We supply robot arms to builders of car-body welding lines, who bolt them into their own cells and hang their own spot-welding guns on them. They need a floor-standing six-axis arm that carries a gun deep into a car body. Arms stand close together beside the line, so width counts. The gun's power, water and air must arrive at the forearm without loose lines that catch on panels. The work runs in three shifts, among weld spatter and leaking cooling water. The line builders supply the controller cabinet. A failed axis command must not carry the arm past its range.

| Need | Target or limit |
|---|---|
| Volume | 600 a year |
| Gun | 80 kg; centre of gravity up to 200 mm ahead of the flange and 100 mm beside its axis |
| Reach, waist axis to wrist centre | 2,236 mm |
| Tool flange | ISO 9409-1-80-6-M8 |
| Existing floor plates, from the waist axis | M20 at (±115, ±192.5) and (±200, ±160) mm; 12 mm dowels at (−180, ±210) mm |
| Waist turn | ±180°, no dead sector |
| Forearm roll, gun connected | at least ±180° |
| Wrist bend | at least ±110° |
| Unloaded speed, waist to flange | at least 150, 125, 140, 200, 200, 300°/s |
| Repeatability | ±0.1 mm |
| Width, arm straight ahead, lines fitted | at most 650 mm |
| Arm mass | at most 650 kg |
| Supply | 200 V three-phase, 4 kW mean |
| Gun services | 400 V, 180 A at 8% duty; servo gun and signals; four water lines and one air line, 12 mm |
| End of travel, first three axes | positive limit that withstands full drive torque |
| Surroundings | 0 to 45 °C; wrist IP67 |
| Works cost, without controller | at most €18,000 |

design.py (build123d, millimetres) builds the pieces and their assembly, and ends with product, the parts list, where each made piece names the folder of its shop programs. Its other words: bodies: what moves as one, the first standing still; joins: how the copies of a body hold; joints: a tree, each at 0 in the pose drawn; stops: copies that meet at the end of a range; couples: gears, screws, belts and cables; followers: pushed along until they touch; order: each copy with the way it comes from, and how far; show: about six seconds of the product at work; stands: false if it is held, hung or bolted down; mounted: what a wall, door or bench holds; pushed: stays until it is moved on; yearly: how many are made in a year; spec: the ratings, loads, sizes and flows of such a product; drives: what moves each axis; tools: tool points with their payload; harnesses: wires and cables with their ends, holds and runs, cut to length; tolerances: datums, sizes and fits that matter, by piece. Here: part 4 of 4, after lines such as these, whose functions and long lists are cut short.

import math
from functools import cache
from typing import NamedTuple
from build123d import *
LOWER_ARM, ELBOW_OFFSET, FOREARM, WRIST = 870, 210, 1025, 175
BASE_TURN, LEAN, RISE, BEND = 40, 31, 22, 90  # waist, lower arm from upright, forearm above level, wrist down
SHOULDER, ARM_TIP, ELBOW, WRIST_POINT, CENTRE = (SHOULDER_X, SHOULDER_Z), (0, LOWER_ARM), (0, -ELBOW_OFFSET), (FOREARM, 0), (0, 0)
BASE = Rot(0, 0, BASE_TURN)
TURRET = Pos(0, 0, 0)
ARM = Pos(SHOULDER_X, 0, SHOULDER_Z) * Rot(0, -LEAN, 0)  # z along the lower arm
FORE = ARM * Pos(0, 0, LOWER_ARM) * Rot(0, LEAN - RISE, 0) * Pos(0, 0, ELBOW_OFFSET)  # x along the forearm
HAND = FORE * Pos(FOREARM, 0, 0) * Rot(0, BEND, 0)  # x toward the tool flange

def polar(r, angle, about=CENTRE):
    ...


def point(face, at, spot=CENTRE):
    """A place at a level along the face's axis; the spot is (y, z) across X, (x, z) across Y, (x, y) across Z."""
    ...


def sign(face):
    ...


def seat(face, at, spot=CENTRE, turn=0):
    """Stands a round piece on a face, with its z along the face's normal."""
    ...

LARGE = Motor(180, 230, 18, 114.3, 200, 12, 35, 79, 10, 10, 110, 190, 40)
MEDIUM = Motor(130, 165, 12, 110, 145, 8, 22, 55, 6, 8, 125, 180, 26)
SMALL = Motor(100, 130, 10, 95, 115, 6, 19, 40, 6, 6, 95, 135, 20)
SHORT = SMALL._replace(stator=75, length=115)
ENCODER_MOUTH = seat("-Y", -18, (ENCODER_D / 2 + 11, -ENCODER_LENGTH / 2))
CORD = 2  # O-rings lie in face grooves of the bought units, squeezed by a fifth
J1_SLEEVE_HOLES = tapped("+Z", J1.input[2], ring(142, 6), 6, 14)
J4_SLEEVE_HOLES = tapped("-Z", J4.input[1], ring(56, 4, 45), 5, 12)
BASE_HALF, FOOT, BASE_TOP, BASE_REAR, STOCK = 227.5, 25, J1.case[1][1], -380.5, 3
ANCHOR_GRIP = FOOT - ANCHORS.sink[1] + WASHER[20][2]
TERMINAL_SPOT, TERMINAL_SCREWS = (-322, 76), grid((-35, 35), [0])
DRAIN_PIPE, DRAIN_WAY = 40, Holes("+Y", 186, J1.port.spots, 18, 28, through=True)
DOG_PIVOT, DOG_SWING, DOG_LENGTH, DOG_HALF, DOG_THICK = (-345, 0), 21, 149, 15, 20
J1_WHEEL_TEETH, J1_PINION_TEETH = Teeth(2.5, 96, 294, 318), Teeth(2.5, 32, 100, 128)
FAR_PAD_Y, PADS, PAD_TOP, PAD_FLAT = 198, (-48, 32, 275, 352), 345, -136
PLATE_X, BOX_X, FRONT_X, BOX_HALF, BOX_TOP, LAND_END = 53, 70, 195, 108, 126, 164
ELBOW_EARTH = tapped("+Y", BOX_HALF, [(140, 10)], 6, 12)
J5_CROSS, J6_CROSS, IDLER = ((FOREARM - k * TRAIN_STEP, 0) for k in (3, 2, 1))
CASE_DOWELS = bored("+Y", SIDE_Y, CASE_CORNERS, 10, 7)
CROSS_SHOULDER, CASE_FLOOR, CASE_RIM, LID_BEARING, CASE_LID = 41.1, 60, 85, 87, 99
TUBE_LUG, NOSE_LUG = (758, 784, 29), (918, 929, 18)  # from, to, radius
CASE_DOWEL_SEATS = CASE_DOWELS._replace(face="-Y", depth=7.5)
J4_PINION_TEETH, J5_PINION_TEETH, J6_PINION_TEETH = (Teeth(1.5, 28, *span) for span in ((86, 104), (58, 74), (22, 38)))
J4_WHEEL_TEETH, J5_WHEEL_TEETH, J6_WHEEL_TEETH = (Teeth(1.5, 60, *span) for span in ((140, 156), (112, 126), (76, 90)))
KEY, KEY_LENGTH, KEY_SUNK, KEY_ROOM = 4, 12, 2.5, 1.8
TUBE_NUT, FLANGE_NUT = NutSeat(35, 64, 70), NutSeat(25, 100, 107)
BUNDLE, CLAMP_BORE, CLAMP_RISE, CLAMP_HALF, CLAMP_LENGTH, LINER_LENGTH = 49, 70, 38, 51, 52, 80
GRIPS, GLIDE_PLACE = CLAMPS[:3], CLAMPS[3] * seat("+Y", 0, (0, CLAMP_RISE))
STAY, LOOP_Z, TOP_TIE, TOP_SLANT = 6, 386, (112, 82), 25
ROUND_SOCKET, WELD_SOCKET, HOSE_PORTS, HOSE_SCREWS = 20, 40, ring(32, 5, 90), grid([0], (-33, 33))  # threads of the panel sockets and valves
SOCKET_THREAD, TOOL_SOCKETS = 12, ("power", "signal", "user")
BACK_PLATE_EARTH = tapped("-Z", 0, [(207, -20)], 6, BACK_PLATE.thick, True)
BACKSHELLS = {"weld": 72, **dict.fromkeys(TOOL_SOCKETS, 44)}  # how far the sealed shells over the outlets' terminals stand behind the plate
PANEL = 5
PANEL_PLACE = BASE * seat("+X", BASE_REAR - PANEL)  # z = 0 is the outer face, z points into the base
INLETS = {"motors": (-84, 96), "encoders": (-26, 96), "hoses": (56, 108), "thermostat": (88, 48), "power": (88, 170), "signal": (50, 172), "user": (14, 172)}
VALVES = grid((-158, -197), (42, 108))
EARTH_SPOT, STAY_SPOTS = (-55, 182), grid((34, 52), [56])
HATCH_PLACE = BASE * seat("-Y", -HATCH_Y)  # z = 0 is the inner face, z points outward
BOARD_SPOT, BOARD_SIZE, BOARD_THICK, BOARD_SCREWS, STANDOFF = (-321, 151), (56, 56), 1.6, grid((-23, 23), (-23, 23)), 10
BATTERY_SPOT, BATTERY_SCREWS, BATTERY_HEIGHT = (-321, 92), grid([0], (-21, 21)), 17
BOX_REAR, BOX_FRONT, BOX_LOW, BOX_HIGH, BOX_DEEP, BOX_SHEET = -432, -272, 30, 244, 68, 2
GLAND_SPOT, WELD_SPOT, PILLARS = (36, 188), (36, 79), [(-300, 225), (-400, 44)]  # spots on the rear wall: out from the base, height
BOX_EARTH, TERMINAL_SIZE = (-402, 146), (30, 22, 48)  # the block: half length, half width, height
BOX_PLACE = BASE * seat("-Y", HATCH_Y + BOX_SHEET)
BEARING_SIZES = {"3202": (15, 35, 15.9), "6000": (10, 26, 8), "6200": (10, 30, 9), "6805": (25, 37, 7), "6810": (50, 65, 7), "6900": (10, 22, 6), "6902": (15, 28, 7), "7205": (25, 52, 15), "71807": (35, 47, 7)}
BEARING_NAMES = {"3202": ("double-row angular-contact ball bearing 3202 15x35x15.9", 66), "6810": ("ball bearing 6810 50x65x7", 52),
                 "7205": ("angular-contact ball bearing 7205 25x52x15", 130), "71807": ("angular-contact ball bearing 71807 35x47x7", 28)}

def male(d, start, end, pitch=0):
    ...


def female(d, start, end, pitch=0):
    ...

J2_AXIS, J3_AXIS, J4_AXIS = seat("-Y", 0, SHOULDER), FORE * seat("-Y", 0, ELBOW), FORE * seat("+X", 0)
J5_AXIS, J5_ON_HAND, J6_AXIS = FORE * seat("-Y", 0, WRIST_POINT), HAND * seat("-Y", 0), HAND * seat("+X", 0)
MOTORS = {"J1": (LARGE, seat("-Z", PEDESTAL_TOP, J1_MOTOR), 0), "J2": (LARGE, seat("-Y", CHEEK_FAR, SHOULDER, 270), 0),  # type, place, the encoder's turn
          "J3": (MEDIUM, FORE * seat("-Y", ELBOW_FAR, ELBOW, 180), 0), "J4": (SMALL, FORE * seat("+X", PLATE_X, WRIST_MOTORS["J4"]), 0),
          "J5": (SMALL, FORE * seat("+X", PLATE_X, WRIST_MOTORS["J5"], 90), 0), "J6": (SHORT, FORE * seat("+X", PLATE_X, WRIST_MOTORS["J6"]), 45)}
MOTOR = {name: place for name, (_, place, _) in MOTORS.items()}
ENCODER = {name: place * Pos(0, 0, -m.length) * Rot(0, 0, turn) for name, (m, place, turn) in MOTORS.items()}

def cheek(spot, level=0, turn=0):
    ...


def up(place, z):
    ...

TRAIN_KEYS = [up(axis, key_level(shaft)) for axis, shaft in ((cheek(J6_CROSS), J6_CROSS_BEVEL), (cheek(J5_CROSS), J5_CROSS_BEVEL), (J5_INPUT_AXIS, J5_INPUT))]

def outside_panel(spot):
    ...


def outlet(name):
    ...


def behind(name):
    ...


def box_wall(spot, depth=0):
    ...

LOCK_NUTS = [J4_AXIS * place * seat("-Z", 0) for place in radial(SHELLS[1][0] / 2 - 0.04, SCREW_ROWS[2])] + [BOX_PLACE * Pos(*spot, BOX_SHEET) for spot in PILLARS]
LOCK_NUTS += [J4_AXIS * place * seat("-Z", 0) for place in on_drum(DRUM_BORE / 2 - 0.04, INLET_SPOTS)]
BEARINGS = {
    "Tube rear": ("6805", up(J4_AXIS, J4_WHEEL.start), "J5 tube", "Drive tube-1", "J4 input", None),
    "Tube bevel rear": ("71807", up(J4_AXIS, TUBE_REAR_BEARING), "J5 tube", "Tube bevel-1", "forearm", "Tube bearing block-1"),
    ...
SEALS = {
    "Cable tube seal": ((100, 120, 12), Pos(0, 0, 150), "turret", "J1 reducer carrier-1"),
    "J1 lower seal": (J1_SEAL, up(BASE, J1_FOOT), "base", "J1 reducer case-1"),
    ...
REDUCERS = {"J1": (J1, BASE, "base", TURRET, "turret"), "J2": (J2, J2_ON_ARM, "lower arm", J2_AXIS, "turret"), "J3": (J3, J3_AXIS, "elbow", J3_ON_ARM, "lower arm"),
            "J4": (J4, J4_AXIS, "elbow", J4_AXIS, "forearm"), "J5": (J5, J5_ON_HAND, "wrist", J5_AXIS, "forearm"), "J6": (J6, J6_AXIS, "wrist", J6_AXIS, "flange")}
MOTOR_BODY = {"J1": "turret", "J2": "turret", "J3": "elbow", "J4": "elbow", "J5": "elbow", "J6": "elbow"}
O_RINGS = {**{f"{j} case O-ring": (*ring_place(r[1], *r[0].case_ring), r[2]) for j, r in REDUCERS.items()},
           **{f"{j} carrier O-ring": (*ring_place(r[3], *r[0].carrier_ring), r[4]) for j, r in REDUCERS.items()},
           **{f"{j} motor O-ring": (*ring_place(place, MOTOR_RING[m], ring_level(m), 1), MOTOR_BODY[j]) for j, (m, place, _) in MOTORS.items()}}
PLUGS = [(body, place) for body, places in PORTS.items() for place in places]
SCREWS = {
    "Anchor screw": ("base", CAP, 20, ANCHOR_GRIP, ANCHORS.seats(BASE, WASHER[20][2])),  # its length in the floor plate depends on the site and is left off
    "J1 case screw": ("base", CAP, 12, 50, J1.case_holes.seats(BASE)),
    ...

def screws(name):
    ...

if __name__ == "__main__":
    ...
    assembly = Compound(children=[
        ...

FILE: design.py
        *screws("J3 carrier screw"),  # J3 carrier screw
        *screws("J3 case screw"),  # J3 case screw
        *screws("J4 case screw"),  # J4 case screw
        *screws("J4 wheel screw"),  # J4 wheel screw
        *screws("Forearm screw"),  # Forearm screw
        *screws("Motor plate screw"),  # Motor plate screw
        *screws("J5 case screw"),  # J5 case screw
        *screws("Cover rim screw"),  # Cover rim screw
        *screws("Cover hub screw"),  # Cover hub screw
        *screws("J6 case screw"),  # J6 case screw
        *screws("Flange screw"),  # Flange screw
        *screws("Retainer screw"),  # Retainer screw
        *screws("Gear case screw"),  # Gear case screw
        *screws("Gear cover screw"),  # Gear cover screw
        *screws("Stub screw"),  # Stub screw
        *screws("Block screw"),  # Block screw
        *screws("Cross retainer screw"),  # Cross retainer screw
        *screws("Keeper screw"),  # Keeper screw
        *screws("J1 motor screw"),  # J1 motor screw
        *screws("J2 motor screw"),  # J2 motor screw
        *screws("J3 motor screw"),  # J3 motor screw
        *screws("J4 motor screw"),  # J4 motor screw
        *screws("J5 motor screw"),  # J5 motor screw
        *screws("J6 motor screw"),  # J6 motor screw
        *screws("J1 pinion screw"),  # J1 pinion screw
        *screws("J2 pinion screw"),  # J2 pinion screw
        *screws("J3 pinion screw"),  # J3 pinion screw
        *screws("J4 pinion screw"),  # J4 pinion screw
        *screws("J5 pinion screw"),  # J5 pinion screw
        *screws("J6 pinion screw"),  # J6 pinion screw
        *screws("Turret encoder screw"),  # Turret encoder screw
        *screws("Elbow encoder screw"),  # Elbow encoder screw
        *screws("Saddle screw"),  # Saddle screw
        *screws("Inlet screw"),  # Inlet screw
        *screws("Arm earth screw"),  # Arm earth screw
        *screws("Dog screw"),  # Dog screw
        *screws("Buffer screw"),  # Buffer screw
        *screws("Peg screw"),  # Peg screw
        *screws("Guard screw"),  # Guard screw
        *screws("Rail screw"),  # Rail screw
        *screws("Guide screw"),  # Guide screw
        *screws("Window screw"),  # Window screw
        *screws("Turret clamp screw"),  # Turret clamp screw
        *screws("Rail clamp screw"),  # Rail clamp screw
        *screws("Elbow clamp screw"),  # Elbow clamp screw
        *screws("Pad screw"),  # Pad screw
        *screws("Waist stay screw"),  # Waist stay screw
        *screws("Strap screw"),  # Strap screw
        *screws("Top stay screw"),  # Top stay screw
        *screws("Drum ring screw"),  # Drum ring screw
        *screws("Drum screw"),  # Drum screw
        *screws("End ring screw"),  # End ring screw
        *screws("End plate screw"),  # End plate screw
        *screws("Connector plate screw"),  # Connector plate screw
        *screws("Housing screw"),  # Housing screw
        *screws("Outlet screw"),  # Outlet screw
        *screws("Base stay screw"),  # Base stay screw
        *screws("Board screw"),  # Board screw
        *screws("Battery screw"),  # Battery screw
        *screws("Earth screw"),  # Earth screw
        *screws("Box earth screw"),  # Box earth screw
        *screws("Hatch screw"),  # Hatch screw
        *screws("Box screw"),  # Box screw
        *screws("Terminal screw"),  # Terminal screw
        *screws("Lid screw"),  # Lid screw
    ])


# ---------------------------------------------------------------- product
BLUE, BLACK, BEIGE, WHITE = "#2f78cf paint", "#16130f paint", "#a9a189 paint", "white plastic"
GEAR_STEEL, ALLOY, CAST_ALLOY, PLATE_STEEL, SHEET_STEEL = "case-hardening steel 16MnCr5", "aluminium 6061-T6", "aluminium A356", "mild steel S235", "steel DC01"
STRONG_STEEL = "structural steel S355"
# the aluminium castings are tempered to T6 at the foundry, and listed by their alloy alone
MADE = [
    ("ductile iron", BLUE, "Base, Turret"), (CAST_ALLOY, BLUE, "Lower arm, Elbow housing, Forearm, Wrist body"),
    (ALLOY, BLUE, "Motor plate, Gear case, Gear cover, Wrist cover"), (ALLOY, "aluminium", "Tube bearing block, Nose bearing block, Seal cup, Drum ring, Seam ring"), (ALLOY, BLACK, "End ring"),
    (GEAR_STEEL, "steel", "J1 pinion, J2 pinion, J3 pinion, J4 pinion, J5 pinion, J6 pinion, J1 wheel, J4 wheel, J5 wheel, J6 wheel, Train gear, Sleeve gear, Idler gear, J5 input shaft"),
    (GEAR_STEEL, "steel", "Tube bevel, Shaft bevel, J5 cross bevel, J6 cross bevel, Sleeve bevel, Flange bevel"),
    ("alloy steel 42CrMo4", "steel", "Drive tube, Drive shaft, Idler pin, Idler stub, Idler spacer, Nut spacer"), ("alloy steel 42CrMo4", "#a8923a zinc steel", "Tool flange"),
    ("alloy steel 42CrMo4", "blackened steel", "Stop peg"), ("alloy steel 42CrMo4", BLUE, "Shoulder stop pin, Elbow stop pin"), ("TPU", "#2f78cf plastic", "Shoulder buffer, Elbow buffer"),
    ("steel C45", "zinc steel", "Dog bush"), (STRONG_STEEL, "blackened steel", "Cable tube, Bearing retainer"), ("bearing steel 100Cr6", "steel", "Trunnion sleeve"),
    ("acetal (POM)", "black plastic", "Tube mouth, Clamp glide, End plate"), ("TPU", "black plastic", "Drum inlet"),
    (STRONG_STEEL, BLACK, "Rail, Guide plate, Clamp plate, Top stay, Turret stay, Lead saddle"), (STRONG_STEEL, BLUE, "Waist stay, Back plate, Dog buffer"),
    (PLATE_STEEL, BLACK, "Elbow bracket, Hatch cover"), (PLATE_STEEL, BLUE, "Connector plate"), (PLATE_STEEL, "zinc steel", "Base stay, Guide spacer"),
    ("wear steel 450 HB", "steel", "Stop dog"), ("phosphor bronze", "bronze", "Steady bush"), (SHEET_STEEL, BLACK, "Rear drum, Front drum"), (SHEET_STEEL, BLUE, "Window cover, Drum band"),
    (SHEET_STEEL, BEIGE, "Junction box, Junction lid"), ("acetal (POM)", WHITE, "Shoulder guard, Elbow guard, Guide post"),
    ("aluminium 6063-T6", "polished aluminium", "Clamp saddle, Clamp cap"), ("rubber NBR", "black rubber", "Clamp liner"), ("FR4", "green plastic", "Battery board"),
    (STRONG_STEEL, "steel", "Cross retainer, Input spacer"),
]


def bought(name, finish, grams, *threads, material="steel"):
    return {"bought": name, "finish": finish, "material": material, "grams": grams, **({"threads": list(threads)} if threads else {})}


def motor_pieces(name, m, rating, grams):
    unit = f"AC servo motor 200 V {rating}, 4000 rpm at most, with 24 V spring brake and shaft seal"
    return {f"{name} motor stator": bought(unit, BLACK, 0.55 * grams), f"{name} motor brake": bought(unit, BLACK, 0.2 * grams, *m.encoder_threads().threads()),
            f"{name} motor rotor": bought(unit, "steel", 0.25 * grams, *m.end_thread().threads())}


REDUCER_RATIO = {"J1": 38, "J2": 160, "J3": 141, "J4": 42, "J5": 41, "J6": 31}


def reducer_pieces(j, kind, grams, input_grams, sleeve=None):
    r, unit = REDUCERS[j][0], f"two-stage cycloidal reducer, {kind}, {REDUCER_RATIO[j]}:1, with main bearings and output seal"
    threads = lambda holes: holes.threads() if holes and holes.kind == "tap" else []
    return {f"{j} reducer case": bought(unit, BLUE, 0.44 * grams - input_grams, *threads(r.case_holes), *threads(r.port)),
            f"{j} reducer carrier": bought(unit, "steel", 0.56 * grams, *threads(r.carrier_holes)),
            f"{j} reducer input": bought(unit, "steel", input_grams, *threads(sleeve))}


PIECES = {
    **{name: {"folder": name.lower().replace(" ", "_"), "material": material, "finish": finish} for material, finish, names in MADE for name in names.split(", ")},
    **motor_pieces("Large", LARGE, "4.4 kW 28.4 N m", 27000), **motor_pieces("Elbow", MEDIUM, "3 kW 14.3 N m", 15000),
    **motor_pieces("Wrist", SMALL, "1.3 kW 6.2 N m", 6500), **motor_pieces("Flange", SHORT, "1 kW 4.8 N m", 5400),
    **reducer_pieces("J1", "hollow, 1960 N m, tilting moment 8820 N m and 17640 for a moment", 56000, 7000, J1_SLEEVE_HOLES), **reducer_pieces("J2", "4410 N m", 66000, 500), **reducer_pieces("J3", "1600 N m", 22000, 260),
    **reducer_pieces("J4", "hollow, 490 N m", 14600, 1400, J4_SLEEVE_HOLES), **reducer_pieces("J5", "412 N m", 6300, 100), **reducer_pieces("J6", "245 N m", 3800, 90),
    **{f"Bearing {size} {half}": bought(BEARING_NAMES[size][0], "steel", share * BEARING_NAMES[size][1]) if size in BEARING_NAMES else {"bought": f"BEARING {size}"}
       for size in BEARING_SIZES for half, share in (("inner", 0.25), ("outer", 0.75))},  # the bearing's mass, shared as the rings' volumes
    **{name: bought("radial shaft seal {}x{}x{} FKM".format(*s[0]), "black rubber", s[0][1] // 3, material="rubber FKM") for name, s in SEALS.items()},
    **{name: {"bought": f"ORING {o[0]}x{CORD}", "material": "rubber NBR"} for name, o in O_RINGS.items()},
    **{name: {"bought": f"{s[1]} M{s[2]}x{s[3]}", "finish": "zinc steel"} for name, s in SCREWS.items()},
    "Encoder": bought("absolute serial encoder 5 V, 3.6 V backup, with M12 socket", "black plastic", 350, material="aluminium"),
    "Grease plug": bought("screw plug DIN 908 M10x1 with sealing ring", "zinc steel", 8, male(10, 0, -8, 1)),
    "Dowel": {"bought": "ISO2338 6x16"}, "Anchor washer": {"bought": "ISO7089 M20"}, "Carrier washer": {"bought": "ISO7089 M12"},
    "Shoulder washer": {"bought": "ISO7089 M12"}, "Forearm washer": {"bought": "ISO7089 M10"}, "Train key": bought("parallel key DIN 6885 A 4x4x12", "steel", 1.4),
    "Lock nut": {"bought": "ISO10511 M4"}, "Earth nut": {"bought": "ISO7040 M6"},
    "Anchor screw": bought("socket-head foundation screw M20, drawn as far as the floor", "blackened steel", 140, male(20, 0, -ANCHOR_GRIP)),
    "Keeper washer": bought("large washer ISO 7093 M4, 4.3x12x1", "zinc steel", 0.8),
    **{name: bought(f"dowel pin {size} with diamond head, hardened and ground", "steel", grams) for name, size, grams in (("Diamond pin", "6x16", 3), ("Block diamond pin", "4x12", 1))},
    "Block dowel": {"bought": "ISO2338 4x12"}, "Dowel sleeve": bought("hardened dowel sleeve 10x6.6x14", "steel", 5),
    "Needle bearing": bought("drawn-cup needle bearing HK2010 20x26x10", "steel", 12),
    "Tube bevel nut": bought("self-locking slotted bearing nut M35x1.5", "steel", 65, female(TUBE_NUT.d, 0, 8, TUBE_NUT.pitch)),
    "Flange bevel nut": bought("self-locking slotted bearing nut M25x1.5", "steel", 30, female(FLANGE_NUT.d, 0, 7, FLANGE_NUT.pitch)),
    "Circlip": {**bought("circlip DIN 471 10x1", "blackened steel", 0.4, material="spring steel"), "flexible": True},
    "Wave spring": bought("wave spring washer for a 22 mm bearing, 3 high free, 120 N at 2", "steel", 2, material="spring steel"),
    "Nose cap": bought("rubber-cased sealing cap 37x7", "black rubber", 10, material="rubber NBR"),
    "Drain pipe": bought("grease extension M10x1 x 40 with sealing ring", "zinc steel", 40, male(10, 0, -7, 1), female(10, DRAIN_PIPE, DRAIN_PIPE - 10, 1)),
    "Welding backshell": bought("sealed backshell M40x1.5 with multi-hole cable gland, IP67", "#2c5a2a paint", 150, female(WELD_SOCKET, 0, 10, 1.5), material="aluminium"),
    "Tool backshell": bought("sealed backshell M20x1.5 with screen clamp and cable gland, IP67", "chrome", 60, female(ROUND_SOCKET, 0, 10, 1.5), material="brass"),
    "Lid pillar": bought("hexagon pillar M4 x 66", "zinc steel", 20, male(4, 0, -8), female(4, 66, 56)),
    "Board pillar": bought("hexagon pillar M3 x 10", "brass", 2, male(3, 0, -5), female(3, STANDOFF, 4), material="brass"),
    "Terminal block": bought("terminal block 600 V, 3 x 35 mm2 with an earth tap, and 2 x 2.5 mm2", "grey plastic", 180, material="PA6"),
    "Cable gland": bought("cable gland M25x1.5", "chrome", 70, male(25, 0, -9, 1.5), material="brass"),
    "Gland nut": bought("lock nut M25x1.5", "chrome", 10, female(25, 0, -4, 1.5), material="brass"),
    "Socket nut": bought("lock nut M40x1.5", "chrome", 25, female(WELD_SOCKET, 0, -5, 1.5), material="brass"),
    "Panel nut": bought("lock nut M20x1.5", "chrome", 7, female(ROUND_SOCKET, 0, -4, 1.5), material="brass"),
    "Welding socket": bought("welding power panel socket, 3 poles 600 V 135 A and 2 pilot contacts", "#2c5a2a paint", 260, male(WELD_SOCKET, 0, -SOCKET_THREAD, 1.5), material="aluminium"),
    "Tool socket": bought("M23 panel socket", "chrome", 70, male(ROUND_SOCKET, 0, -SOCKET_THREAD, 1.5), material="brass"),
    **{name: bought("heavy-duty connector set 24 B with six modular inserts, bulkhead socket and lever-locked hood with M50 gland, supply inlet from the controller", "#77756f paint", grams, material="aluminium")
       for name, grams in (("Base socket", 430), ("Base plug", 720))},
    "Hose bulkhead": bought("bulkhead multi-connector for five 12 mm tubes", "aluminium", 210, material="aluminium"),
    "Water valve": bought("brass bulkhead ball valve M20x1.5 with 12 mm push-in fitting", "brass", 160, male(ROUND_SOCKET, 0, -SOCKET_THREAD, 1.5), material="brass"),
    "Battery pack": bought("encoder backup battery pack 3.6 V, two primary cells with leads", "black plastic", 50, material="ABS"),
}
for painted in ("Cover rim screw", "Cover hub screw", "Gear case screw", "Gear cover screw", "Stub screw", "J6 case screw", "J1 case screw", "J2 case screw", "Shoulder washer", "Buffer screw"):
    PIECES[painted]["finish"] = BLUE


def copies(names):
    """'Rail, Clamp cap 2 3' gives Rail-1, Clamp cap-2 and Clamp cap-3; a screw's name alone gives all its copies."""
    found = []
    for entry in names.split(", "):
        name = entry.rstrip("0123456789 ")
        found += [f"{name}-{n}" for n in entry[len(name):].split() or range(1, 1 + (len(SCREWS[name][4]) if name in SCREWS else 1))]
    return found


def bearing(name):
    size = BEARINGS[name][0]
    number = [n for n, b in BEARINGS.items() if b[0] == size].index(name) + 1
    return f"Bearing {size} inner {number}, Bearing {size} outer {number}"


def under(screw_name, name):
    """A washer for each copy of a screw."""
    return " ".join([name, *(str(k + 1) for k in range(len(SCREWS[screw_name][4])))])


SHOULDER_WASHERS, CARRIER_WASHERS, FOREARM_WASHERS = under("J2 case screw", "Shoulder washer"), under("J3 carrier screw", "Carrier washer"), under("Forearm screw", "Forearm washer")
BODIES = {name: copies(names) for name, names in {
    "base": "Base",
    "turret": "Turret, Cable tube, Tube mouth 1 2, Large motor stator 1 2, Large motor brake 1 2, Encoder 1 2, Shoulder stop pin 1 2, Shoulder buffer 1 2, Stop peg, "
              "Clamp plate, Clamp saddle, Clamp liner, Clamp cap, Waist stay, Turret stay",
    "lower arm": f"Lower arm, {SHOULDER_WASHERS}, {CARRIER_WASHERS}, Shoulder guard, Elbow guard, Rail, Guide post 1 2, Guide spacer, Guide plate, Window cover, "
                 "Clamp saddle 2 3, Clamp liner 2 3, Clamp cap 2 3",
    "elbow": "Elbow housing, Motor plate, Dowel, Diamond pin 1, Elbow motor stator, Elbow motor brake, Wrist motor stator 1 2, Wrist motor brake 1 2, Flange motor stator, Flange motor brake, "
             "Encoder 3 4 5 6, Elbow stop pin 1 2, Elbow buffer 1 2, Elbow bracket, Clamp saddle 4, Clamp glide, Clamp cap 4, Top stay, Back plate, Drum ring, Seam ring, Rear drum, Front drum, "
             "Drum band, End ring, Drum inlet, Lock nut 1 2 3 4 7 8 9 10, End plate, Welding socket 2, Welding backshell, Hose bulkhead 2, Tool socket 4 5 6, Tool backshell 1 2 3, Wave spring",
    "forearm": f"Forearm, {FOREARM_WASHERS}, Gear case, Gear cover, Diamond pin 3 4, Dowel sleeve 1 2, Block dowel 1 2, Block diamond pin 1 2, Seal cup, Nose cap, Lead saddle, "
               "Tube bearing block, Nose bearing block, Wrist cover, Idler pin, Idler stub, Idler spacer 1 2 3, Cross retainer 1 2, Keeper washer 1 2, Input spacer",
    "wrist": "Wrist body, Bearing retainer, Trunnion sleeve", "flange": "Tool flange, Diamond pin 2", "stop dog": "Stop dog",
    "J1 input": "J1 reducer input, J1 wheel", "J1 rotor": "Large motor rotor 1, J1 pinion",
    "J2 rotor": "Large motor rotor 2, J2 pinion, J2 reducer input", "J3 rotor": "Elbow motor rotor, J3 pinion, J3 reducer input",
    "J4 input": "J4 reducer input, J4 wheel", "J4 rotor": "Wrist motor rotor 1, J4 pinion",
    "J5 input": "J5 reducer input, J5 input shaft, Train gear 3, Train key 3", "J5 second idler": "Idler gear 3", "J5 first idler": "Idler gear 2", "J5 cross": "J5 cross bevel, Train gear 2, Train key 2",
    "J5 tube": "Drive tube, Tube bevel, Nut spacer, Tube bevel nut, Needle bearing, J5 wheel", "J5 rotor": "Wrist motor rotor 2, J5 pinion",
    "J6 input": "J6 reducer input, Flange bevel, Flange bevel nut", "J6 sleeve": "Sleeve bevel, Sleeve gear", "J6 idler": "Idler gear 1", "J6 cross": "J6 cross bevel, Train gear 1, Train key 1",
    "J6 shaft": "Drive shaft, Steady bush, Shaft bevel, Circlip, J6 wheel", "J6 rotor": "Flange motor rotor, J6 pinion",
}.items()}
for body, names in [*((s[0], name) for name, s in SCREWS.items()), *((s[2], name) for name, s in (SEALS | O_RINGS).items()),
                    *((body, f"Grease plug {k + 1}") for k, (body, _) in enumerate(PLUGS)),
                    *((r[k], f"{j} reducer {part}") for j, r in REDUCERS.items() for k, part in ((2, "case"), (4, "carrier"))),
                    *(pair for name, b in BEARINGS.items() for pair in zip((b[2], b[4]), bearing(name).split(", ")))]:
    BODIES[body] += copies(names)

PRESSED = ["Cable tube, Turret", "Idler pin, Gear case", "Idler stub, Gear cover", "Train gear 1, J6 cross bevel", "Train gear 2, J5 cross bevel", "Train gear 3, J5 input shaft", "Sleeve gear, Sleeve bevel",
           "Train key 1, J6 cross bevel", "Train key 2, J5 cross bevel", "Train key 3, J5 input shaft",
           "J5 wheel, Drive tube", "J6 wheel, Drive shaft", "Needle bearing, Tube bevel", "Nose cap, Forearm",
           "Dowel, Elbow housing", "Diamond pin 1, Elbow housing", "Diamond pin 2, J6 reducer carrier", "Diamond pin 3, Forearm", "Diamond pin 4, Gear case",
           *(f"{name} {k}, {home}" for k in (1, 2) for name, home in (("Dowel sleeve", "Forearm"), ("Shoulder stop pin", "Turret"), ("Elbow stop pin", "Elbow housing"))),
           *(f"Block {pin} {k}, Gear case" for pin in ("dowel", "diamond pin") for k in (1, 2))]
# The flat joints of motor plate, gear case, gear cover and wrist cover are closed on liquid gasket, and shims set the bevels' mesh; neither is drawn
JOINS = [*([*copies(pair), "press"] for pair in PRESSED), *([f"{name}-1", s[3], "press"] for name, s in SEALS.items()),
         *([half, home, "press"] for name, b in BEARINGS.items() for half, home in zip(copies(bearing(name)), (b[3], b[5])) if home),
         *([f"Clamp liner-{k}", f"Clamp cap-{k}", "clamp"] for k in (1, 2, 3)), ["Steady bush-1", "Drive shaft-1", "glue"],
         ["Trunnion sleeve-1", "Wrist body-1", "glue"], ["Seal cup-1", "Forearm-1", "glue"], ["Circlip-1", "Shaft bevel-1", "snap"],
         *([f"Tube mouth-{k}", "Cable tube-1", "snap"] for k in (1, 2))]
# The two seats of the dowel sleeves are bored in one set-up, and lie within this zone
SLEEVE_ZONE = 0.025
TOLERANCES = {name: {"features": [{"at": list(point(h.face, h.level(h.depth / 2), spot)), "d": h.d, "position": SLEEVE_ZONE} for spot in h.spots]}
              for name, h in (("Forearm", CASE_DOWELS), ("Gear case", CASE_DOWEL_SEATS))}


def at(frame, *local):
    return [round(v, 3) for v in (frame * Pos(*local)).position]


def toward(frame, *local):
    return [round(v, 9) for v in ((frame * Pos(*local)).position - frame.position).normalized()]


def hinge(name, on, place, moves=None, **more):
    return {"name": name, "type": "hinge", "on": on, "moves": moves or name, "at": at(place, 0, 0, 0), "axis": toward(place, 0, 0, 1), **more}


# The J6 sleeve's bearings sit in the wrist body, and the rear bearings of J5 tube and J6 shaft in the elbow; all three are hinged on the forearm, on the same axes
JOINTS = [
    hinge("J1", "base", Pos(0, 0, BASE_TOP), "turret", range=[BASE_TURN - 180, BASE_TURN + 180]),
    hinge("J2", "turret", seat("+Y", -80, SHOULDER), "lower arm", range=[LEAN - 90, LEAN + 155]),
    hinge("J3", "lower arm", up(J3_AXIS, 70), "elbow", range=[LEAN - RISE - 80, LEAN - RISE + 120]),
    hinge("J4", "elbow", up(J4_AXIS, 220), "forearm", range=[-360, 360]),
    hinge("J5", "forearm", up(J5_AXIS, 68), "wrist", range=[BEND - 125, BEND + 125]),
    hinge("J6", "wrist", up(J6_AXIS, 135), "flange", range=[-360, 360]),
    hinge("stop dog", "base", BASE * Pos(*DOG_PIVOT, BASE_TOP + 6), range=[-DOG_SWING, DOG_SWING]),
    *(hinge(f"{j} rotor", MOTOR_BODY[j], up(MOTOR[j], -40)) for j in MOTORS),
    hinge("J1 input", "turret", Pos(0, 0, BASE_TOP)), hinge("J4 input", "elbow", up(J4_AXIS, 220)), hinge("J6 input", "wrist", up(J6_AXIS, 86)),
    *(hinge(name, "forearm", cheek(spot, y)) for name, spot, y in (("J5 input", WRIST_POINT, LID_BEARING + 4), ("J5 second idler", IDLER, 77), ("J5 first idler", J6_CROSS, 77), ("J5 cross", J5_CROSS, 50),
                                                                   ("J6 sleeve", WRIST_POINT, 56), ("J6 idler", IDLER, 65), ("J6 cross", J6_CROSS, 50))),
    hinge("J5 tube", "forearm", up(J4_AXIS, TUBE_LUG[1] - 4)), hinge("J6 shaft", "forearm", up(J4_AXIS, NOSE_LUG[1] - 4)),
]


def couple(follows, drive, ratio, between, **more):
    return {"follows": follows, "drive": drive, "ratio": ratio, "between": copies(between), **more}


def unit(follows, j, way=1, output="carrier"):
    return couple(follows, j, way * REDUCER_RATIO[j], f"{j} reducer input, {j} reducer {output}", unit=True)


# The wrist is a differential: J4 also turns the J5 and J6 motors, and J5 the J6 train. A couple names only its own axis
COUPLES = [
    unit("J1 input", "J1"), couple("J1 rotor", "J1 input", J1_WHEEL_TEETH.count / J1_PINION_TEETH.count, "J1 pinion, J1 wheel"),
    unit("J2 rotor", "J2", output="case"), unit("J3 rotor", "J3", -1),
    unit("J4 input", "J4"), couple("J4 rotor", "J4 input", -J4_WHEEL_TEETH.count / J4_PINION_TEETH.count, "J4 pinion, J4 wheel"),
    unit("J5 input", "J5", output="case"), couple("J5 second idler", "J5 input", -1, "Idler gear 3, Train gear 3"), couple("J5 first idler", "J5 second idler", -1, "Idler gear 2 3"),
    couple("J5 cross", "J5 first idler", -1, "Train gear 2, Idler gear 2"), couple("J5 tube", "J5 cross", 1, "Tube bevel, J5 cross bevel"),
    couple("J5 rotor", "J5 tube", -J5_WHEEL_TEETH.count / J5_PINION_TEETH.count, "J5 pinion, J5 wheel"),
    unit("J6 input", "J6"), couple("J6 sleeve", "J6 input", -1, "Sleeve bevel, Flange bevel"), couple("J6 idler", "J6 sleeve", -1, "Idler gear 1, Sleeve gear"),
    couple("J6 cross", "J6 idler", -1, "Train gear 1, Idler gear 1"), couple("J6 shaft", "J6 cross", 1, "Shaft bevel, J6 cross bevel"),
    couple("J6 rotor", "J6 shaft", -J6_WHEEL_TEETH.count / J6_PINION_TEETH.count, "J6 pinion, J6 wheel"),
]
MOTOR_COPY = {"J1": ("Large", 1), "J2": ("Large", 2), "J3": ("Elbow", 1), "J4": ("Wrist", 1), "J5": ("Wrist", 2), "J6": ("Flange", 1)}


def motor(j, *parts):
    return ", ".join("{} motor {part} {}".format(*MOTOR_COPY[j], part=part) for part in parts)


# Rated stays within both the reducer's rating and motor x ratio x efficiency (0.85; 0.77 through the wrist trains). J6 turns with J4 as well as with J5
DRIVES = [{"joint": j, "by": copies(motor(j, "stator", "rotor")), "rated": rated, "peak": peak, "speed": speed, "brake": True, **more} for j, rated, peak, speed, more in (
    ("J1", 1960, 4900, 170, {}), ("J2", 3850, 9600, 140, {}), ("J3", 1600, 4000, 160, {}), ("J4", 450, 1120, 230, {}), ("J5", 410, 1020, 230, {"with": "J4"}), ("J6", 215, 540, 350, {"with": "J5"}))]


# ---------------------------------------------------------------- order of assembly
def put(names, way=None, travel=60):
    return {"put": [names] if names[0] == "@" else copies(names), **({"from": way, "travel": travel} if way else {})}


def back(way):
    return [-v for v in way]


def screw(name, *numbers, travel=0):
    """One step for each way that these screws go in."""
    ways = {}
    for k, place in enumerate(SCREWS[name][4], 1):
        if k in numbers or not numbers:
            ways.setdefault(tuple(toward(place, 0, 0, 1)), []).append(f"{name}-{k}")
    return [{"put": names, "from": list(way), "travel": travel or SCREWS[name][3] + 10} for way, names in ways.items()]


def plugs(body):
    return [put(f"Grease plug {k}", toward(place, 0, 0, 1), 30) for k, (on, place) in enumerate(PLUGS, 1) if on == body]


def lock_nuts(*numbers):
    return [put(f"Lock nut {k}", toward(LOCK_NUTS[k - 1], 0, 0, 1), 12) for k in numbers]


def train_key(k):
    """Comes in along its shaft, and is pushed home from the side."""
    return {"put": [f"Train key-{k}"], "path": [[round(KEY * v, 3) for v in toward(TRAIN_KEYS[k - 1], 1, 0, 0)], [0, 50, 0]]}


def aside(name, steps, way, travel):
    return [{"group": name, "steps": steps}, put("@" + name, way, travel)]


def reducer(j):
    return f"{j} reducer case, {j} reducer carrier, {j} reducer input"


def fit_motor(j):
    n, way = int(j[1]), toward(MOTOR[j], 0, 0, 1)
    encoder_screws = screw("Turret encoder screw", 2 * n - 1, 2 * n) if n < 3 else screw("Elbow encoder screw", 2 * n - 5, 2 * n - 4)
    steps = [put(motor(j, "stator", "brake", "rotor")), put(f"{j} motor O-ring", way, 100), put(f"{j} pinion", way, 100), *screw(f"{j} pinion screw")]
    steps += [put(bearing(f"{j} pinion"), way)] if f"{j} pinion" in BEARINGS else []
    return [*aside(f"{j} motor", steps, back(way), 160), *screw(f"{j} motor screw", travel=220), put(f"Encoder {n}", back(way)), *encoder_screws]


ABOVE, BELOW, NEAR, FAR = [0, 0, 1], [0, 0, -1], [0, -1, 0], [0, 1, 0]
AHEAD, BEHIND, TOOL = toward(FORE, 1, 0, 0), toward(FORE, -1, 0, 0), toward(HAND, 1, 0, 0)
REAR, INWARD, BOX_SIDE = toward(BASE, -1, 0, 0), toward(BASE, 1, 0, 0), toward(BASE, 0, 1, 0)
WRIST_STEPS = [
    put("Wrist body"), *aside("sleeve bevel", [put("Sleeve bevel"), put(bearing("Sleeve inner"), FAR)], NEAR, 130), put(bearing("Sleeve outer"), FAR), put("Trunnion sleeve", FAR),
    *aside("flange bevel", [put("Bearing retainer"), *aside("flange mitre", [put("Flange bevel"), put(bearing("Flange bevel rear"), TOOL, 100)], back(TOOL), 100),
                            put(bearing("Flange bevel front"), TOOL), put("Flange bevel nut", TOOL)], TOOL, 150),
    *screw("Retainer screw"), put("J6 case O-ring", TOOL), *aside("J6 reducer", [put(reducer("J6")), put("Diamond pin 2", TOOL)], TOOL, 60), *screw("J6 case screw"),
    put("J6 carrier O-ring", TOOL), put("Tool flange", TOOL), *screw("Flange screw"), *plugs("wrist"),
]
MITRE_STEPS = [
    put("Tube bearing block"), *aside("tube bevel", [put("Tube bevel"), put("Needle bearing", AHEAD), put(bearing("Tube bevel front"), BEHIND)], AHEAD, 60),
    put(bearing("Tube bevel rear"), BEHIND), put("Nut spacer", BEHIND), put("Tube bevel nut", BEHIND),
    *aside("shaft bevel", [put("Nose bearing block"), put(bearing("Shaft front"), AHEAD), put("Shaft bevel", BEHIND), put("Circlip", AHEAD, 20),
                           put("Keeper washer 1 2", AHEAD), *screw("Keeper screw")], AHEAD, 40),
]
# Cheek and wrist are built and shimmed on the bench. Every spur gear is pressed on while an anvil can still stand under its shaft's other end; a forked one straddles the mitres' shaft.
CHEEK_STEPS = [
    put("Gear case"), put("Idler pin, Diamond pin 4", FAR), put("Block dowel 1 2, Block diamond pin 1 2", NEAR), put(bearing("J5 cross"), NEAR), put(bearing("J6 cross"), NEAR), put(bearing("Trunnion"), NEAR), put("Trunnion seal", NEAR),
    put("Cross retainer 1 2", NEAR), *screw("Cross retainer screw"), put("J5 cross bevel", NEAR), put("J6 cross bevel", NEAR),
    *aside("mitres", MITRE_STEPS, NEAR, 160), *screw("Block screw"), train_key(1), train_key(2), put("Train gear 1", FAR), put("Train gear 2", FAR),
    *aside("J6 idler", [put("Idler gear 1"), put(bearing("J6 idler"), NEAR)], FAR, 60), put("Idler spacer 1", FAR),
    *aside("wrist", WRIST_STEPS, NEAR, 60), put("Sleeve gear", FAR), put("J5 input shaft", NEAR, 180), train_key(3), put("Train gear 3", FAR),
    put("J5 case O-ring", NEAR), put(reducer("J5"), NEAR, 80), *screw("J5 case screw", travel=60), put(bearing("J5 input nose"), NEAR),
    *aside("J5 second idler", [put("Idler gear 3"), put(bearing("J5 second idler"), NEAR)], FAR, 60), put("Idler spacer 3", FAR),
    *aside("gear cover", [put("Gear cover"), *(put(bearing(name), NEAR) for name in ("J5 cross end", "J5 input")),
                          *aside("J5 first idler", [put("Idler gear 2"), put(bearing("J5 first idler"), NEAR), put("Idler stub", NEAR), put("Idler spacer 2", FAR)], NEAR, 30),
                          *screw("Stub screw")], FAR, 40),
    *screw("Gear cover screw"),
]

FOREARM_STEPS = [
    put("Forearm"), put("Dowel sleeve 1 2", FAR), put("Seal cup", AHEAD, 400), put("Chamber seal", AHEAD, 400), put("Nose cap", AHEAD, 200), put("Wrist ring seal", FAR, 140), put("Diamond pin 3", NEAR),
    *aside("cheek", CHEEK_STEPS, FAR, 180), *screw("Gear case screw"),
    put("Input spacer", NEAR), put("J5 carrier O-ring", NEAR), put("Wrist cover", NEAR), *screw("Cover hub screw"), *screw("Cover rim screw"),
    put("Lead saddle", toward(FORE, 0, 0, 1)), *screw("Saddle screw"), *plugs("forearm"),
]
PANEL_STEPS = [
    put("Connector plate"), put("Base socket 1, Base plug 1", REAR), put("Base socket 2, Base plug 2", REAR), put("Hose bulkhead 1", REAR), *screw("Housing screw"),
    put("Tool socket 1 2 3 7", REAR), put("Water valve 1 2 3 4", REAR), put("Panel nut 1 2 3 4 5 6 7 8", INWARD, 30), put("Base stay", INWARD), *screw("Base stay screw"), *screw("Earth screw"),
]
HATCH_STEPS = [put("Hatch cover"), put("Board pillar 1 2 3 4", BOX_SIDE), put("Battery board", BOX_SIDE), *screw("Board screw"), put("Battery pack", BOX_SIDE), *screw("Battery screw")]
ORDER = [
    put("Base"), put("Anchor washer 1 2 3 4 5 6 7 8", ABOVE), *screw("Anchor screw"), put("Dog buffer 1 2", ABOVE), *screw("Buffer screw"),
    put("Stop dog", ABOVE), put("Dog bush", ABOVE), *screw("Dog screw"),
    put("J1 case O-ring", ABOVE), *aside("J1 reducer", [put(reducer("J1")), put("Cable tube seal", BELOW), put("J1 lower seal", BELOW)], ABOVE, 120),
    *screw("J1 case screw"), put("Drain pipe", BOX_SIDE), *plugs("base"),
    put("J1 wheel", ABOVE), *screw("J1 wheel screw"), put("J1 carrier O-ring", ABOVE),
    *aside("turret", [put("Turret"), put("Cable tube", BELOW, 120), put("Tube mouth 1", ABOVE, 380), put("Stop peg", BELOW), *screw("Peg screw", travel=120),
                      put("Shoulder buffer 1 2", NEAR), put("Shoulder stop pin 1 2", NEAR, 90)], ABOVE, 200),
    *screw("Turret screw", *range(1, 12), travel=420), *({"put": [name], "path": [[0, 0, 100], [0, -200, 0]]} for name in copies("Turret screw 12 13")),
    {"put": ["Tube mouth-2"], "path": [[0, 0, -50], [450 * v for v in REAR]]}, *fit_motor("J1"), *plugs("turret"),
    put("Waist stay", NEAR, 120), *screw("Waist stay screw"), put("Clamp plate", NEAR), put("Turret stay", FAR), *screw("Pad screw"),
    put("J2 carrier O-ring", NEAR), put(reducer("J2"), NEAR, 120), *screw("J2 carrier screw"), *fit_motor("J2"), put("J2 case O-ring", NEAR),
    *aside("lower arm", [put("Lower arm"), put("Window cover", FAR), *screw("Window screw")], NEAR, 100), put(SHOULDER_WASHERS, NEAR, 90), *screw("J2 case screw", travel=120), *plugs("lower arm"),
    *aside("elbow", [put("Elbow housing"), put("Elbow stop pin 1 2", NEAR, 90), put("Elbow buffer 1 2", NEAR), put("Dowel, Diamond pin 1", BEHIND),
                     put("J3 case O-ring", NEAR), put(reducer("J3"), NEAR, 100), *screw("J3 case screw"),
                     put("J3 carrier O-ring", NEAR), put("J4 case O-ring", AHEAD),
                     *aside("J4 reducer", [put(reducer("J4")), put("Drive tube seal", AHEAD), put("J4 wheel", BEHIND), *screw("J4 wheel screw")], AHEAD, 80),
                     *screw("J4 case screw"), *plugs("elbow")], FAR, 80),
    put(CARRIER_WASHERS, NEAR, 80), *screw("J3 carrier screw"), *fit_motor("J3"),
    put("Back plate", AHEAD, 80), put("Drum ring", AHEAD, 80), *screw("Drum ring screw"),
    *aside("rear drum", [put("Rear drum"), put("Drum inlet", FAR), *screw("Inlet screw"), *lock_nuts(7, 8, 9, 10)], AHEAD, 80),
    put("Seam ring", AHEAD), put("Front drum", AHEAD), put("Drum band", toward(FORE, 0, 0, 1)), *screw("Drum screw"),
    put("End ring", AHEAD), *screw("End ring screw"), *lock_nuts(1, 2, 3, 4), put("End plate", AHEAD), *screw("End plate screw"),
    put("Welding socket 2, Hose bulkhead 2, Tool socket 4 5 6", AHEAD), put("Welding backshell, Tool backshell 1 2 3", BEHIND, 30), *screw("Outlet screw"), *screw("Arm earth screw"),
    # the tube passes its seal under a fitting sleeve, which comes off before the forearm slides over it
    *aside("drive tube", [put("Drive tube"), put(bearing("Tube rear"), BEHIND), put("J5 wheel", BEHIND)], BEHIND, 780),
    put("J4 carrier O-ring", AHEAD, 540), *aside("forearm", FOREARM_STEPS, AHEAD, 540),
    *(step for k in range(1, 9) for step in (put(f"Forearm washer {k}", AHEAD, 320), *screw("Forearm screw", k, travel=320))),
    *aside("drive shaft", [put("Drive shaft"), put("Steady bush", AHEAD, 400), put(bearing("Between wheels"), BEHIND), put("J6 wheel", BEHIND), put(bearing("Shaft rear"), BEHIND)], BEHIND, 800),
    *aside("motor plate", [put("Motor plate"), put("Wave spring", AHEAD)], BEHIND, 30), *screw("Motor plate screw"), *fit_motor("J6"), *fit_motor("J4"), *fit_motor("J5"),
    put("Shoulder guard, Elbow guard, Rail", NEAR), *screw("Guard screw"), *screw("Rail screw"), put("Elbow bracket", NEAR), *screw("Strap screw"),
    put("Top stay", toward(FORE, 0, 0, 1)), *screw("Top stay screw"), put("Clamp saddle 1 2 3 4", NEAR), put("Guide post 1 2, Guide spacer", NEAR), put("Clamp liner 1 2 3, Clamp glide", NEAR),
    # the arm's harness lies loose, with its tail drawn out of the base; it is made off and tied on the open plate, and pulled up the waist as the plate goes in
    *aside("connector plate", PANEL_STEPS, REAR, 280), *screw("Connector plate screw"),
    *aside("junction box", [put("Junction box"), put("Cable gland, Welding socket 1", REAR), put("Gland nut, Socket nut", INWARD, 25), put("Lid pillar 1 2", BOX_SIDE, 80), *lock_nuts(5, 6),
                            *screw("Box earth screw"), put("Earth nut", back(BOX_SIDE), 15)], BOX_SIDE, 40),
    put("Terminal block", BOX_SIDE, 80), *screw("Terminal screw"), *screw("Box screw"),
    put("Clamp cap 1 2 3 4", NEAR), *screw("Turret clamp screw"), *screw("Rail clamp screw"), *screw("Elbow clamp screw"),
    put("Guide plate", NEAR), *screw("Guide screw"), put("Junction lid", BOX_SIDE, 90), *screw("Lid screw"), *aside("hatch", HATCH_STEPS, back(BOX_SIDE), 45), *screw("Hatch screw"),
]

# ---------------------------------------------------------------- wiring
# The controller stands in a cabinet of its own; its stop button, gate and enabling switch cut the amplifiers and the brake supply on two channels.
# Its breakers and the amplifiers' current limits protect every line that leaves it. Each motor has its own earth core; the faces under earth rings and cover screws are left bare.
# Base socket 1: 200 V three-phase from six servo amplifiers, with earth (J1 and J2 33 A, J3 18 A, J4 and J5 7 A, J6 6 A without end), and six switched 24 V brake outputs of 1 A.
# At these currents for their rated torques, the motors' back EMF stays under 195 V at top speed.
# Three 2-pole modules of 70 A and the frame's earth terminals serve J1 and J2, a 4-pole module of 40 A serves J3, and two 12-pole modules of 10 A the wrist and the brakes.
# Base socket 2: 5 V, 0.15 A, one serial pair and the screen for each encoder. Battery board: 3.6 V, fused at 125 mA, 0.1 mA for each encoder's turn counter.
# Power runs in fine-stranded single wires that lie loose in the sleeve: 55 across in the waist's bore of 92. They are tied with the waist at mid-travel, in the base and behind the turret,
# and the 1110 mm between twist by 162 degrees a metre each way; the waist stay only fences the free arch off the lower arm.
# Tool services run from the base to the back plate of the drum: 400 V welding primary (180 A at 8% duty, which heats like 50 A), gun motor, gun encoder, user signals, transformer thermostat, water and air.
# A crimped tap on the welding earth core, just before the outlet's third pole, bonds the back plate and the elbow housing by 16 mm2 each. The outlet's pilot contacts are spare.
# The leads from there to the flange come with the gun: tied in the drum's inlet, they coil round the forearm and are clamped on its pad. They are left off
def socket(on, by, place, depth=0, **more):
    return {"on": copies(on)[0], "by": by, "at": at(place, 0, 0, depth), "out": toward(place, 0, 0, -1 if depth < 0 else 1), "row": toward(place, 1, 0, 0), **more}


def panel_socket(name, on, by, place, depth, **more):
    return socket(on, by, place, depth, drawn=copies(name)[0], fitted_in_place=True, **more)


def hose_fittings(on, place, depth):
    return socket(on, "fitting", place, depth, pins={str(k): at(place, *spot, depth) for k, spot in enumerate(HOSE_PORTS, 1)})


def tie(on, frame, spot, along):
    return {"tie": f"{on}-1", "at": at(frame, *spot), "along": toward(frame, *along)}


def cable(kind, d, start, end, nets, colours, amps, first=1, skip=0):
    return {"kind": kind, "d": d, "from": start, "to": end, "cores": [[net, str(first + k), str(k + 1), colour, a] for k, (net, colour, a) in enumerate(zip(nets, colours, amps), skip)]}


def motor_wires(name, size, amps, start, end, first=1):
    """Phases, earth and brake pair, as fine-stranded single wires."""
    cores = [(f"{name}_U", size, "red", amps), (f"{name}_V", size, "white", amps), (f"{name}_W", size, "black", amps), ("PE", size, "green-yellow", 0),
             (f"{name}_BRAKE", 1, "brown", 1), (f"{name}_BRAKE_RETURN", 1, "blue", 1)]
    return [[net, f"{start}.{first + k}", f"{end}.{k + 1}", f"{mm2:g} mm2 flex 600 V {colour}", a] for k, (net, mm2, colour, a) in enumerate(cores)]


def signal_cable(nets, start, end, first=1):
    return cable(f"{len(nets)}x0.25 screened twisted-pair torsion robot cable", 6.5 if len(nets) > 4 else 5.5, start, end, nets, SIGNAL_COLOURS, [0.15, 0.15, 0.02, 0.02, 0.01, 0.01, 0], first)


def signal_nets(name):
    """Supply and data pairs; an axis has its battery pair and the screen's drain wire too."""
    return [f"{name}_5V", f"{name}_0V", f"{name}_DATA_P", f"{name}_DATA_N", *((f"BAT{name[1]}", "GND", f"{name}_SCREEN") if name in MOTORS else ())]


def sleeved(*via):
    return {"via": list(via), "cover": "grey sleeve"}


def braided(*via):
    return {"via": list(via), "cover": "braid"}


def terminals(face, spot, pitch):
    return socket("Terminal block", "screw", BOX_PLACE * Pos(*TERMINAL_SPOT) * seat(face, sign(face) * TERMINAL_SIZE[face[1] == "Y"], spot), pitch=pitch)


SIGNAL_COLOURS, TIED = ["red", "black", "blue", "white", "orange", "grey", "green"], 28
MOTOR_WIRES = {LARGE: (16, 33, "M40 6"), MEDIUM: (6, 18, "M23 6"), SMALL: (1.5, 7, "M17 6"), SHORT: (1.5, 6, "M17 6")}  # mm2, amps, plug
ON_BENCH, PLATE_SHUT = {"after": "Earth screw-1"}, {"after": "Connector plate screw-6"}
MOTOR_LEADS = {"J1": ("turret", 215, 330), "J2": ("turret", 500, 435), "J3": ("top", 405, 430), "J4": ("top", 320, 490), "J5": ("top", 340, 365), "J6": ("top", 235, 340)}  # from this tie: power, encoder
ANGLED = {"J5": {"exit": AHEAD}}
WELDING_CORES = [("1", "WELD_U", "red", 50), ("2", "WELD_V", "black", 50), ("3", "PE", "green-yellow", 0)]
ARM_HARNESS = {
    "name": "Arm", "after": "Clamp glide-1",
    "ends": {
        **{k: panel_socket(f"Base socket {n}", f"Base plug {n}", "heavy-duty 42", outside_panel(INLETS[k]), -12, keyed="coding pins", amps=70, mm2=16, **ON_BENCH) for n, k in ((1, "motors"), (2, "encoders"))},
        **{f"{k} in": panel_socket(f"Tool socket {n}", "Connector plate", "M23 6", outside_panel(INLETS[k]), -18, keyed="insert coding", **ON_BENCH) for n, k in enumerate(TOOL_SOCKETS, 1)},
        "thermostat in": panel_socket("Tool socket 7", "Connector plate", "M23 6", outside_panel(INLETS["thermostat"]), -18, keyed="insert coding", **ON_BENCH),
        **{f"{k} out": panel_socket(f"Tool backshell {n}", f"Tool socket {n + 3}", "M23 6", behind(k), BACKSHELLS[k], keyed="insert coding") for n, k in enumerate(TOOL_SOCKETS, 1)},
        **{f"{j} motor": socket(motor(j, "stator"), MOTOR_WIRES[m][2], place * m.power_mouth(), keyed="cut to length and tagged", mm2=MOTOR_WIRES[m][0], **ANGLED.get(j, {}))
           for j, (m, place, _) in MOTORS.items()},
        **{f"{j} encoder": socket(f"Encoder {j[1]}", "M12 8", ENCODER[j] * ENCODER_MOUTH, keyed="cut to length and tagged") for j in MOTORS},
        "hoses in": hose_fittings("Hose bulkhead 1", outside_panel(INLETS["hoses"]), -20) | ON_BENCH, "hoses out": hose_fittings("Hose bulkhead 2", outlet("hoses"), -20),
        "weld in": terminals("+Y", (4, -38), 16) | {"after": "Box screw-4"},
        "weld out": panel_socket("Welding backshell", "Welding socket 2", "M40 3", behind("weld"), BACKSHELLS["weld"], amps=135, mm2=35),
        "earth tap": {"by": "splice", "body": "elbow", "at": at(FORE, 68, 175, 90), "along": toward(FORE, 0, 0, -1)},
        "plate earth": {"on": "Arm earth screw-1", "by": "ring M6", "at": at(FORE, FRONT_X, *BACK_PLATE_EARTH.spots[0]), "out": toward(FORE, 0, 0, -1), "row": BEHIND},
        "elbow earth": {"on": "Arm earth screw-2", "by": "ring M6", "at": at(ELBOW_EARTH.seats(FORE)[0], 0, 0, 0), "out": BEHIND, "row": FAR},
        "battery": {"board": "Battery board-1", "ref": "J3"},
        "earth": {"on": "Earth screw-1", "by": "ring M5", "at": at(PANEL_PLACE, *EARTH_SPOT, PANEL), "out": BELOW, "row": INWARD} | ON_BENCH,
        "jackets": {"by": "strip", "at": at(BASE, -295, -15, 82), "along": INWARD},
    },
    "holds": {
        "fan": {"at": at(BASE, -215, 0, 34 + TIED), "along": INWARD},
        "base": tie("Base stay", BASE, (-175, 0, 34 + TIED), (1, 0, 0)) | ON_BENCH,
        **{name: tie("Turret stay", TURRET, (x, FAR_PAD_Y + STAY + r, LOOP_Z), (-1, 0, 0)) | PLATE_SHUT for name, x, r in (("turret", -8, TIED), ("loop", -150, BUNDLE / 2))},
        "top": tie("Top stay", FORE, (*TOP_TIE, BOX_TOP + STAY + BUNDLE / 2), (*polar(1, 90 + TOP_SLANT), 0)) | PLATE_SHUT,
        **{f"clamp {k}": {"by": f"Clamp liner-{k}", "at": at(place, 0, 0, CLAMP_RISE), "along": toward(place, 0, -1 if k == 1 else 1, 0)} for k, place in enumerate(GRIPS, 1)},
    },
    "runs": [
        *([k, length, "fan"] for k, length in (("motors", 190), ("jackets", 86), ("signal in", 205), ("user in", 205), ("thermostat in", 190), ("hoses in", 175))),
        braided("power in", 220, "fan"), {"via": ["encoders", 85, "jackets"], "cover": "twisted"}, ["motors", 105, "earth"],
        ["weld in", 300, at(BASE, -320, 140, 155), at(BASE, -305, 70, 150), "fan"], sleeved("fan", 40, "base"),
        sleeved("base", 1110, at(BASE, -45, 0, 72), [0, 0, 130], [0, 0, 360], [6, 0, 545], [18, 85, 600], [60, 190, 565], [88, 232, 445], "turret"), sleeved("turret", 143, "loop"),
        sleeved("loop", 730, [-270, 150, 380], [-290, -20, 350], [-240, -150, 340], [-137, -235, 360], "clamp 1"),
        sleeved("clamp 1", 680, [91, -248, 355], [161, -248, 342], [222, -248, 358], [269, -248, 405], [289, -248, 464], [278, -248, 559], [252, -248, 640], "clamp 2"),
        sleeved("clamp 2", 451, at(ARM, -15, -250, 450), "clamp 3"),
        sleeved("clamp 3", 865, at(ARM, -5, -250, 870), *(at(GLIDE_PLACE, 0, 0, z) for z in (-70, -35, 0, 35)), at(FORE, 92, -215, 85), at(FORE, 140, -135, 128), at(FORE, 154, -40, 162), "top"),
        *(braided(hold, length, f"{j} motor") for j, (hold, length, _) in MOTOR_LEADS.items()), *([hold, length, f"{j} encoder"] for j, (hold, _, length) in MOTOR_LEADS.items()),
        braided("battery", 210, "jackets"), braided("top", 195, "power out"), ["top", 155, "signal out"], ["top", 110, "user out"], {"via": ["top", 295, "hoses out"], "cover": "ties"},
        braided("top", 140, "earth tap", 97, "weld out"), ["earth tap", 235, "plate earth"], ["earth tap", 140, "elbow earth"],
    ],
    "wires": [
        ["PE", "motors.42", "earth.1", "16 mm2 flex green-yellow"],
        *(w for n, j in enumerate(MOTORS) for w in motor_wires(j, *MOTOR_WIRES[MOTORS[j][0]][:2], "motors", f"{j} motor", 6 * n + 1)), *motor_wires("GUN", 2.5, 8, "power in", "power out"),
        *([net, f"weld in.{pin}", f"weld out.{pin}", f"35 mm2 flex 600 V {colour}", amps] for pin, net, colour, amps in WELDING_CORES[:2]),
        *(["PE", "earth tap.1", end, f"{mm2} mm2 flex 600 V green-yellow"] for end, mm2 in (("weld in.3", 35), ("weld out.3", 35), ("plate earth.1", 16), ("elbow earth.1", 16))),
        *([net, f"battery.{2 * n + k - 3}" if k in (4, 5) else f"encoders.{5 * n + min(k, 4) + 1}", f"jackets.{7 * n + k + 1}", f"0.25 mm2 {SIGNAL_COLOURS[k]}", 0.15]
          for n, j in enumerate(MOTORS) for k, net in enumerate(signal_nets(j))),
    ],
    "cables": [
        *(signal_cable(signal_nets(j), "jackets", f"{j} encoder", 7 * n + 1) for n, j in enumerate(MOTORS)),
        signal_cable([*signal_nets("GUN"), "GUN_HOT", "GUN_HOT_RETURN"], "signal in", "signal out"),
        signal_cable(signal_nets("USER"), "user in", "user out"), cable("2x0.5 torsion robot cable", 5, "thermostat in", "user out", ["WELD_HOT", "WELD_HOT_RETURN"], ["brown", "blue"], [0.01, 0.01], skip=4),
        *({"kind": "PU hose 12x8 grey", "d": 12, "from": "hoses in", "to": "hoses out"} for _ in HOSE_PORTS),
    ],
}
BATTERY_LEAD = {
    "name": "Battery lead", "after": "Battery screw-2",
    "ends": {"pack": socket("Battery pack", "lead", HATCH_PLACE * seat("-Z", -BATTERY_HEIGHT, BATTERY_SPOT), pitch=3), "board": {"board": "Battery board-1", "ref": "J1"}},
    "runs": [["pack", 80, "board"]],
    "wires": [["PACK_A", "pack.1", "board.1", "AWG24 red", 0.01], ["GND", "pack.2", "board.2", "AWG24 black", 0.01]],
}
WELDING_LINK = {
    "name": "Welding link", "after": "Box screw-4",
    "ends": {"socket": socket("Welding socket 1", "screw", box_wall(WELD_SPOT) * Rot(0, 0, 90), -22, pitch=12), "block": terminals("-X", (WELD_SPOT[1] - TERMINAL_SPOT[1], BOX_SHEET - WELD_SPOT[0]), 12)},
    "runs": [["socket", 56, "block"]],
    "wires": [[net, f"socket.{pin}", f"block.{pin}", f"35 mm2 flex 600 V {colour}", amps] for pin, net, colour, amps in WELDING_CORES],
}
PILOT_LINK = {
    "name": "Pilot link", "after": "Box screw-4",
    "ends": {"socket": socket("Welding socket 1", "screw", box_wall(WELD_SPOT) * Pos(-13, 0) * Rot(0, 0, 90), -22, pitch=5), "block": terminals("-X", (WELD_SPOT[1] - TERMINAL_SPOT[1], -20), 5)},
    "runs": [["socket", 58, "block"]],
    "wires": [[net, f"socket.{k}", f"block.{k}", f"1 mm2 flex 600 V {colour}", 0.01] for k, net, colour in ((1, "WELD_HOT", "brown"), (2, "WELD_HOT_RETURN", "blue"))],
}
BOX_EARTH_LEAD = {
    "name": "Box earth", "after": "Box screw-4",
    "ends": {"block": terminals("-X", (16, -8), 12), "stud": {"on": "Box earth screw-1", "by": "ring M6", "at": at(BOX_PLACE, *BOX_EARTH, 0), "out": BELOW, "row": BOX_SIDE}},
    "runs": [["block", 76, "stud"]],
    "wires": [["PE", "block.1", "stud.1", "16 mm2 flex 600 V green-yellow"]],
}
THERMOSTAT_CABLE = {
    "name": "Transformer thermostat", "after": "Box screw-4",
    "ends": {"block": terminals("+Y", (-24, -16), 5), "plug": socket("Tool socket 7", "M23 6", outside_panel(INLETS["thermostat"]), 24)},
    "holds": {"gland": {"by": "Cable gland-1", "at": at(box_wall(GLAND_SPOT), 0, 0, 10), "along": REAR}},
    "runs": [["block", 150, "gland"], ["gland", 300, at(BASE, -515, 190, 170), at(BASE, -550, 190, 100), at(BASE, -545, 125, 55), "plug"]],
    "cables": [{"kind": "2x2.5 heavy rubber cable", "d": 15, "from": "block", "to": "plug", "cores": [["WELD_HOT", "1", "5", "brown", 0.01], ["WELD_HOT_RETURN", "2", "6", "blue", 0.01]]}],
}
# Two feeds and two returns run from the valves to the bulkhead, whose fifth port takes the air. The valves are drawn open, each as one piece
WATER_HOSES = {
    "name": "Water hoses", "after": "Hatch screw-4",
    "ends": {"bulkhead": hose_fittings("Hose bulkhead 1", outside_panel(INLETS["hoses"]), 24),
             **{f"valve {k}": socket(f"Water valve {k}", "fitting", outside_panel(spot), -SOCKET_THREAD) for k, spot in enumerate(VALVES, 1)}},
    "holds": {"fork": {"at": at(BASE, -278, -178, 168), "along": ABOVE}},
    "runs": [*([f"valve {k}", length, "fork"] for k, length in enumerate((186, 123, 186, 123), 1)),
             {"via": ["fork", 530, at(BASE, -315, -165, 245), at(BASE, -400, -80, 255), at(BASE, -480, -10, 220), at(BASE, -500, 35, 150), "bulkhead"], "cover": "ties"}],
    "cables": [{"kind": f"PU hose 12x8 {colour}", "d": 12, "from": f"valve {k}", "to": "bulkhead"} for k, colour in enumerate(("white", "turquoise", "white", "turquoise"), 1)],
}

product = {
    "name": "Six-axis spot-welding robot arm, 80 kg, 2236 mm",
    "yearly": 600,
    "pieces": PIECES,
    "bodies": BODIES,
    "joins": JOINS,
    "tolerances": TOLERANCES,
    "joints": JOINTS,
    "couples": COUPLES,
    "followers": [{"joint": "stop dog", "between": ["Stop dog-1", "Stop peg-1"], "pushed": True}],
    "stops": [{"joint": "stop dog", "at": way * DOG_SWING, "between": ["Stop dog-1", f"Dog buffer-{k}"]} for k, way in ((1, -1), (2, 1))],
    "drives": DRIVES,
    "tools": [{"on": "Tool flange-1", "at": at(HAND, WRIST, 0, 0), "payload_kg": 80}],
    "order": ORDER,
    "harnesses": [ARM_HARNESS, BATTERY_LEAD, WELDING_LINK, PILOT_LINK, BOX_EARTH_LEAD, THERMOSTAT_CABLE, WATER_HOSES],
    "show": [{"move": {"J1": 40, "J2": 55, "J3": 0, "J4": 0, "J5": 30, "J6": 90}, "seconds": 1.3},
             {"move": {"J1": 10, "J2": 75, "J3": 25, "J4": 70, "J5": 130, "J6": -60}, "seconds": 1.2},
             {"move": {"J1": -45, "J2": 50, "J3": -15, "J4": -80, "J5": 150, "J6": 200}, "seconds": 1.5},
             {"move": {"J1": -20, "J2": 20, "J3": 30, "J4": 0, "J5": 90, "J6": 360}, "seconds": 1},
             {"move": {"J1": 0, "J2": 0, "J3": 0, "J4": 0, "J5": 0, "J6": 0}, "seconds": 1.6}],
    "stands": False,
    "mounted": copies("Base, Anchor screw"),
    "spec": {"grams": 580000, "volts": 200, "watts": 4000, "mates": [["Tool flange-1", "PCD 80"]]},
}
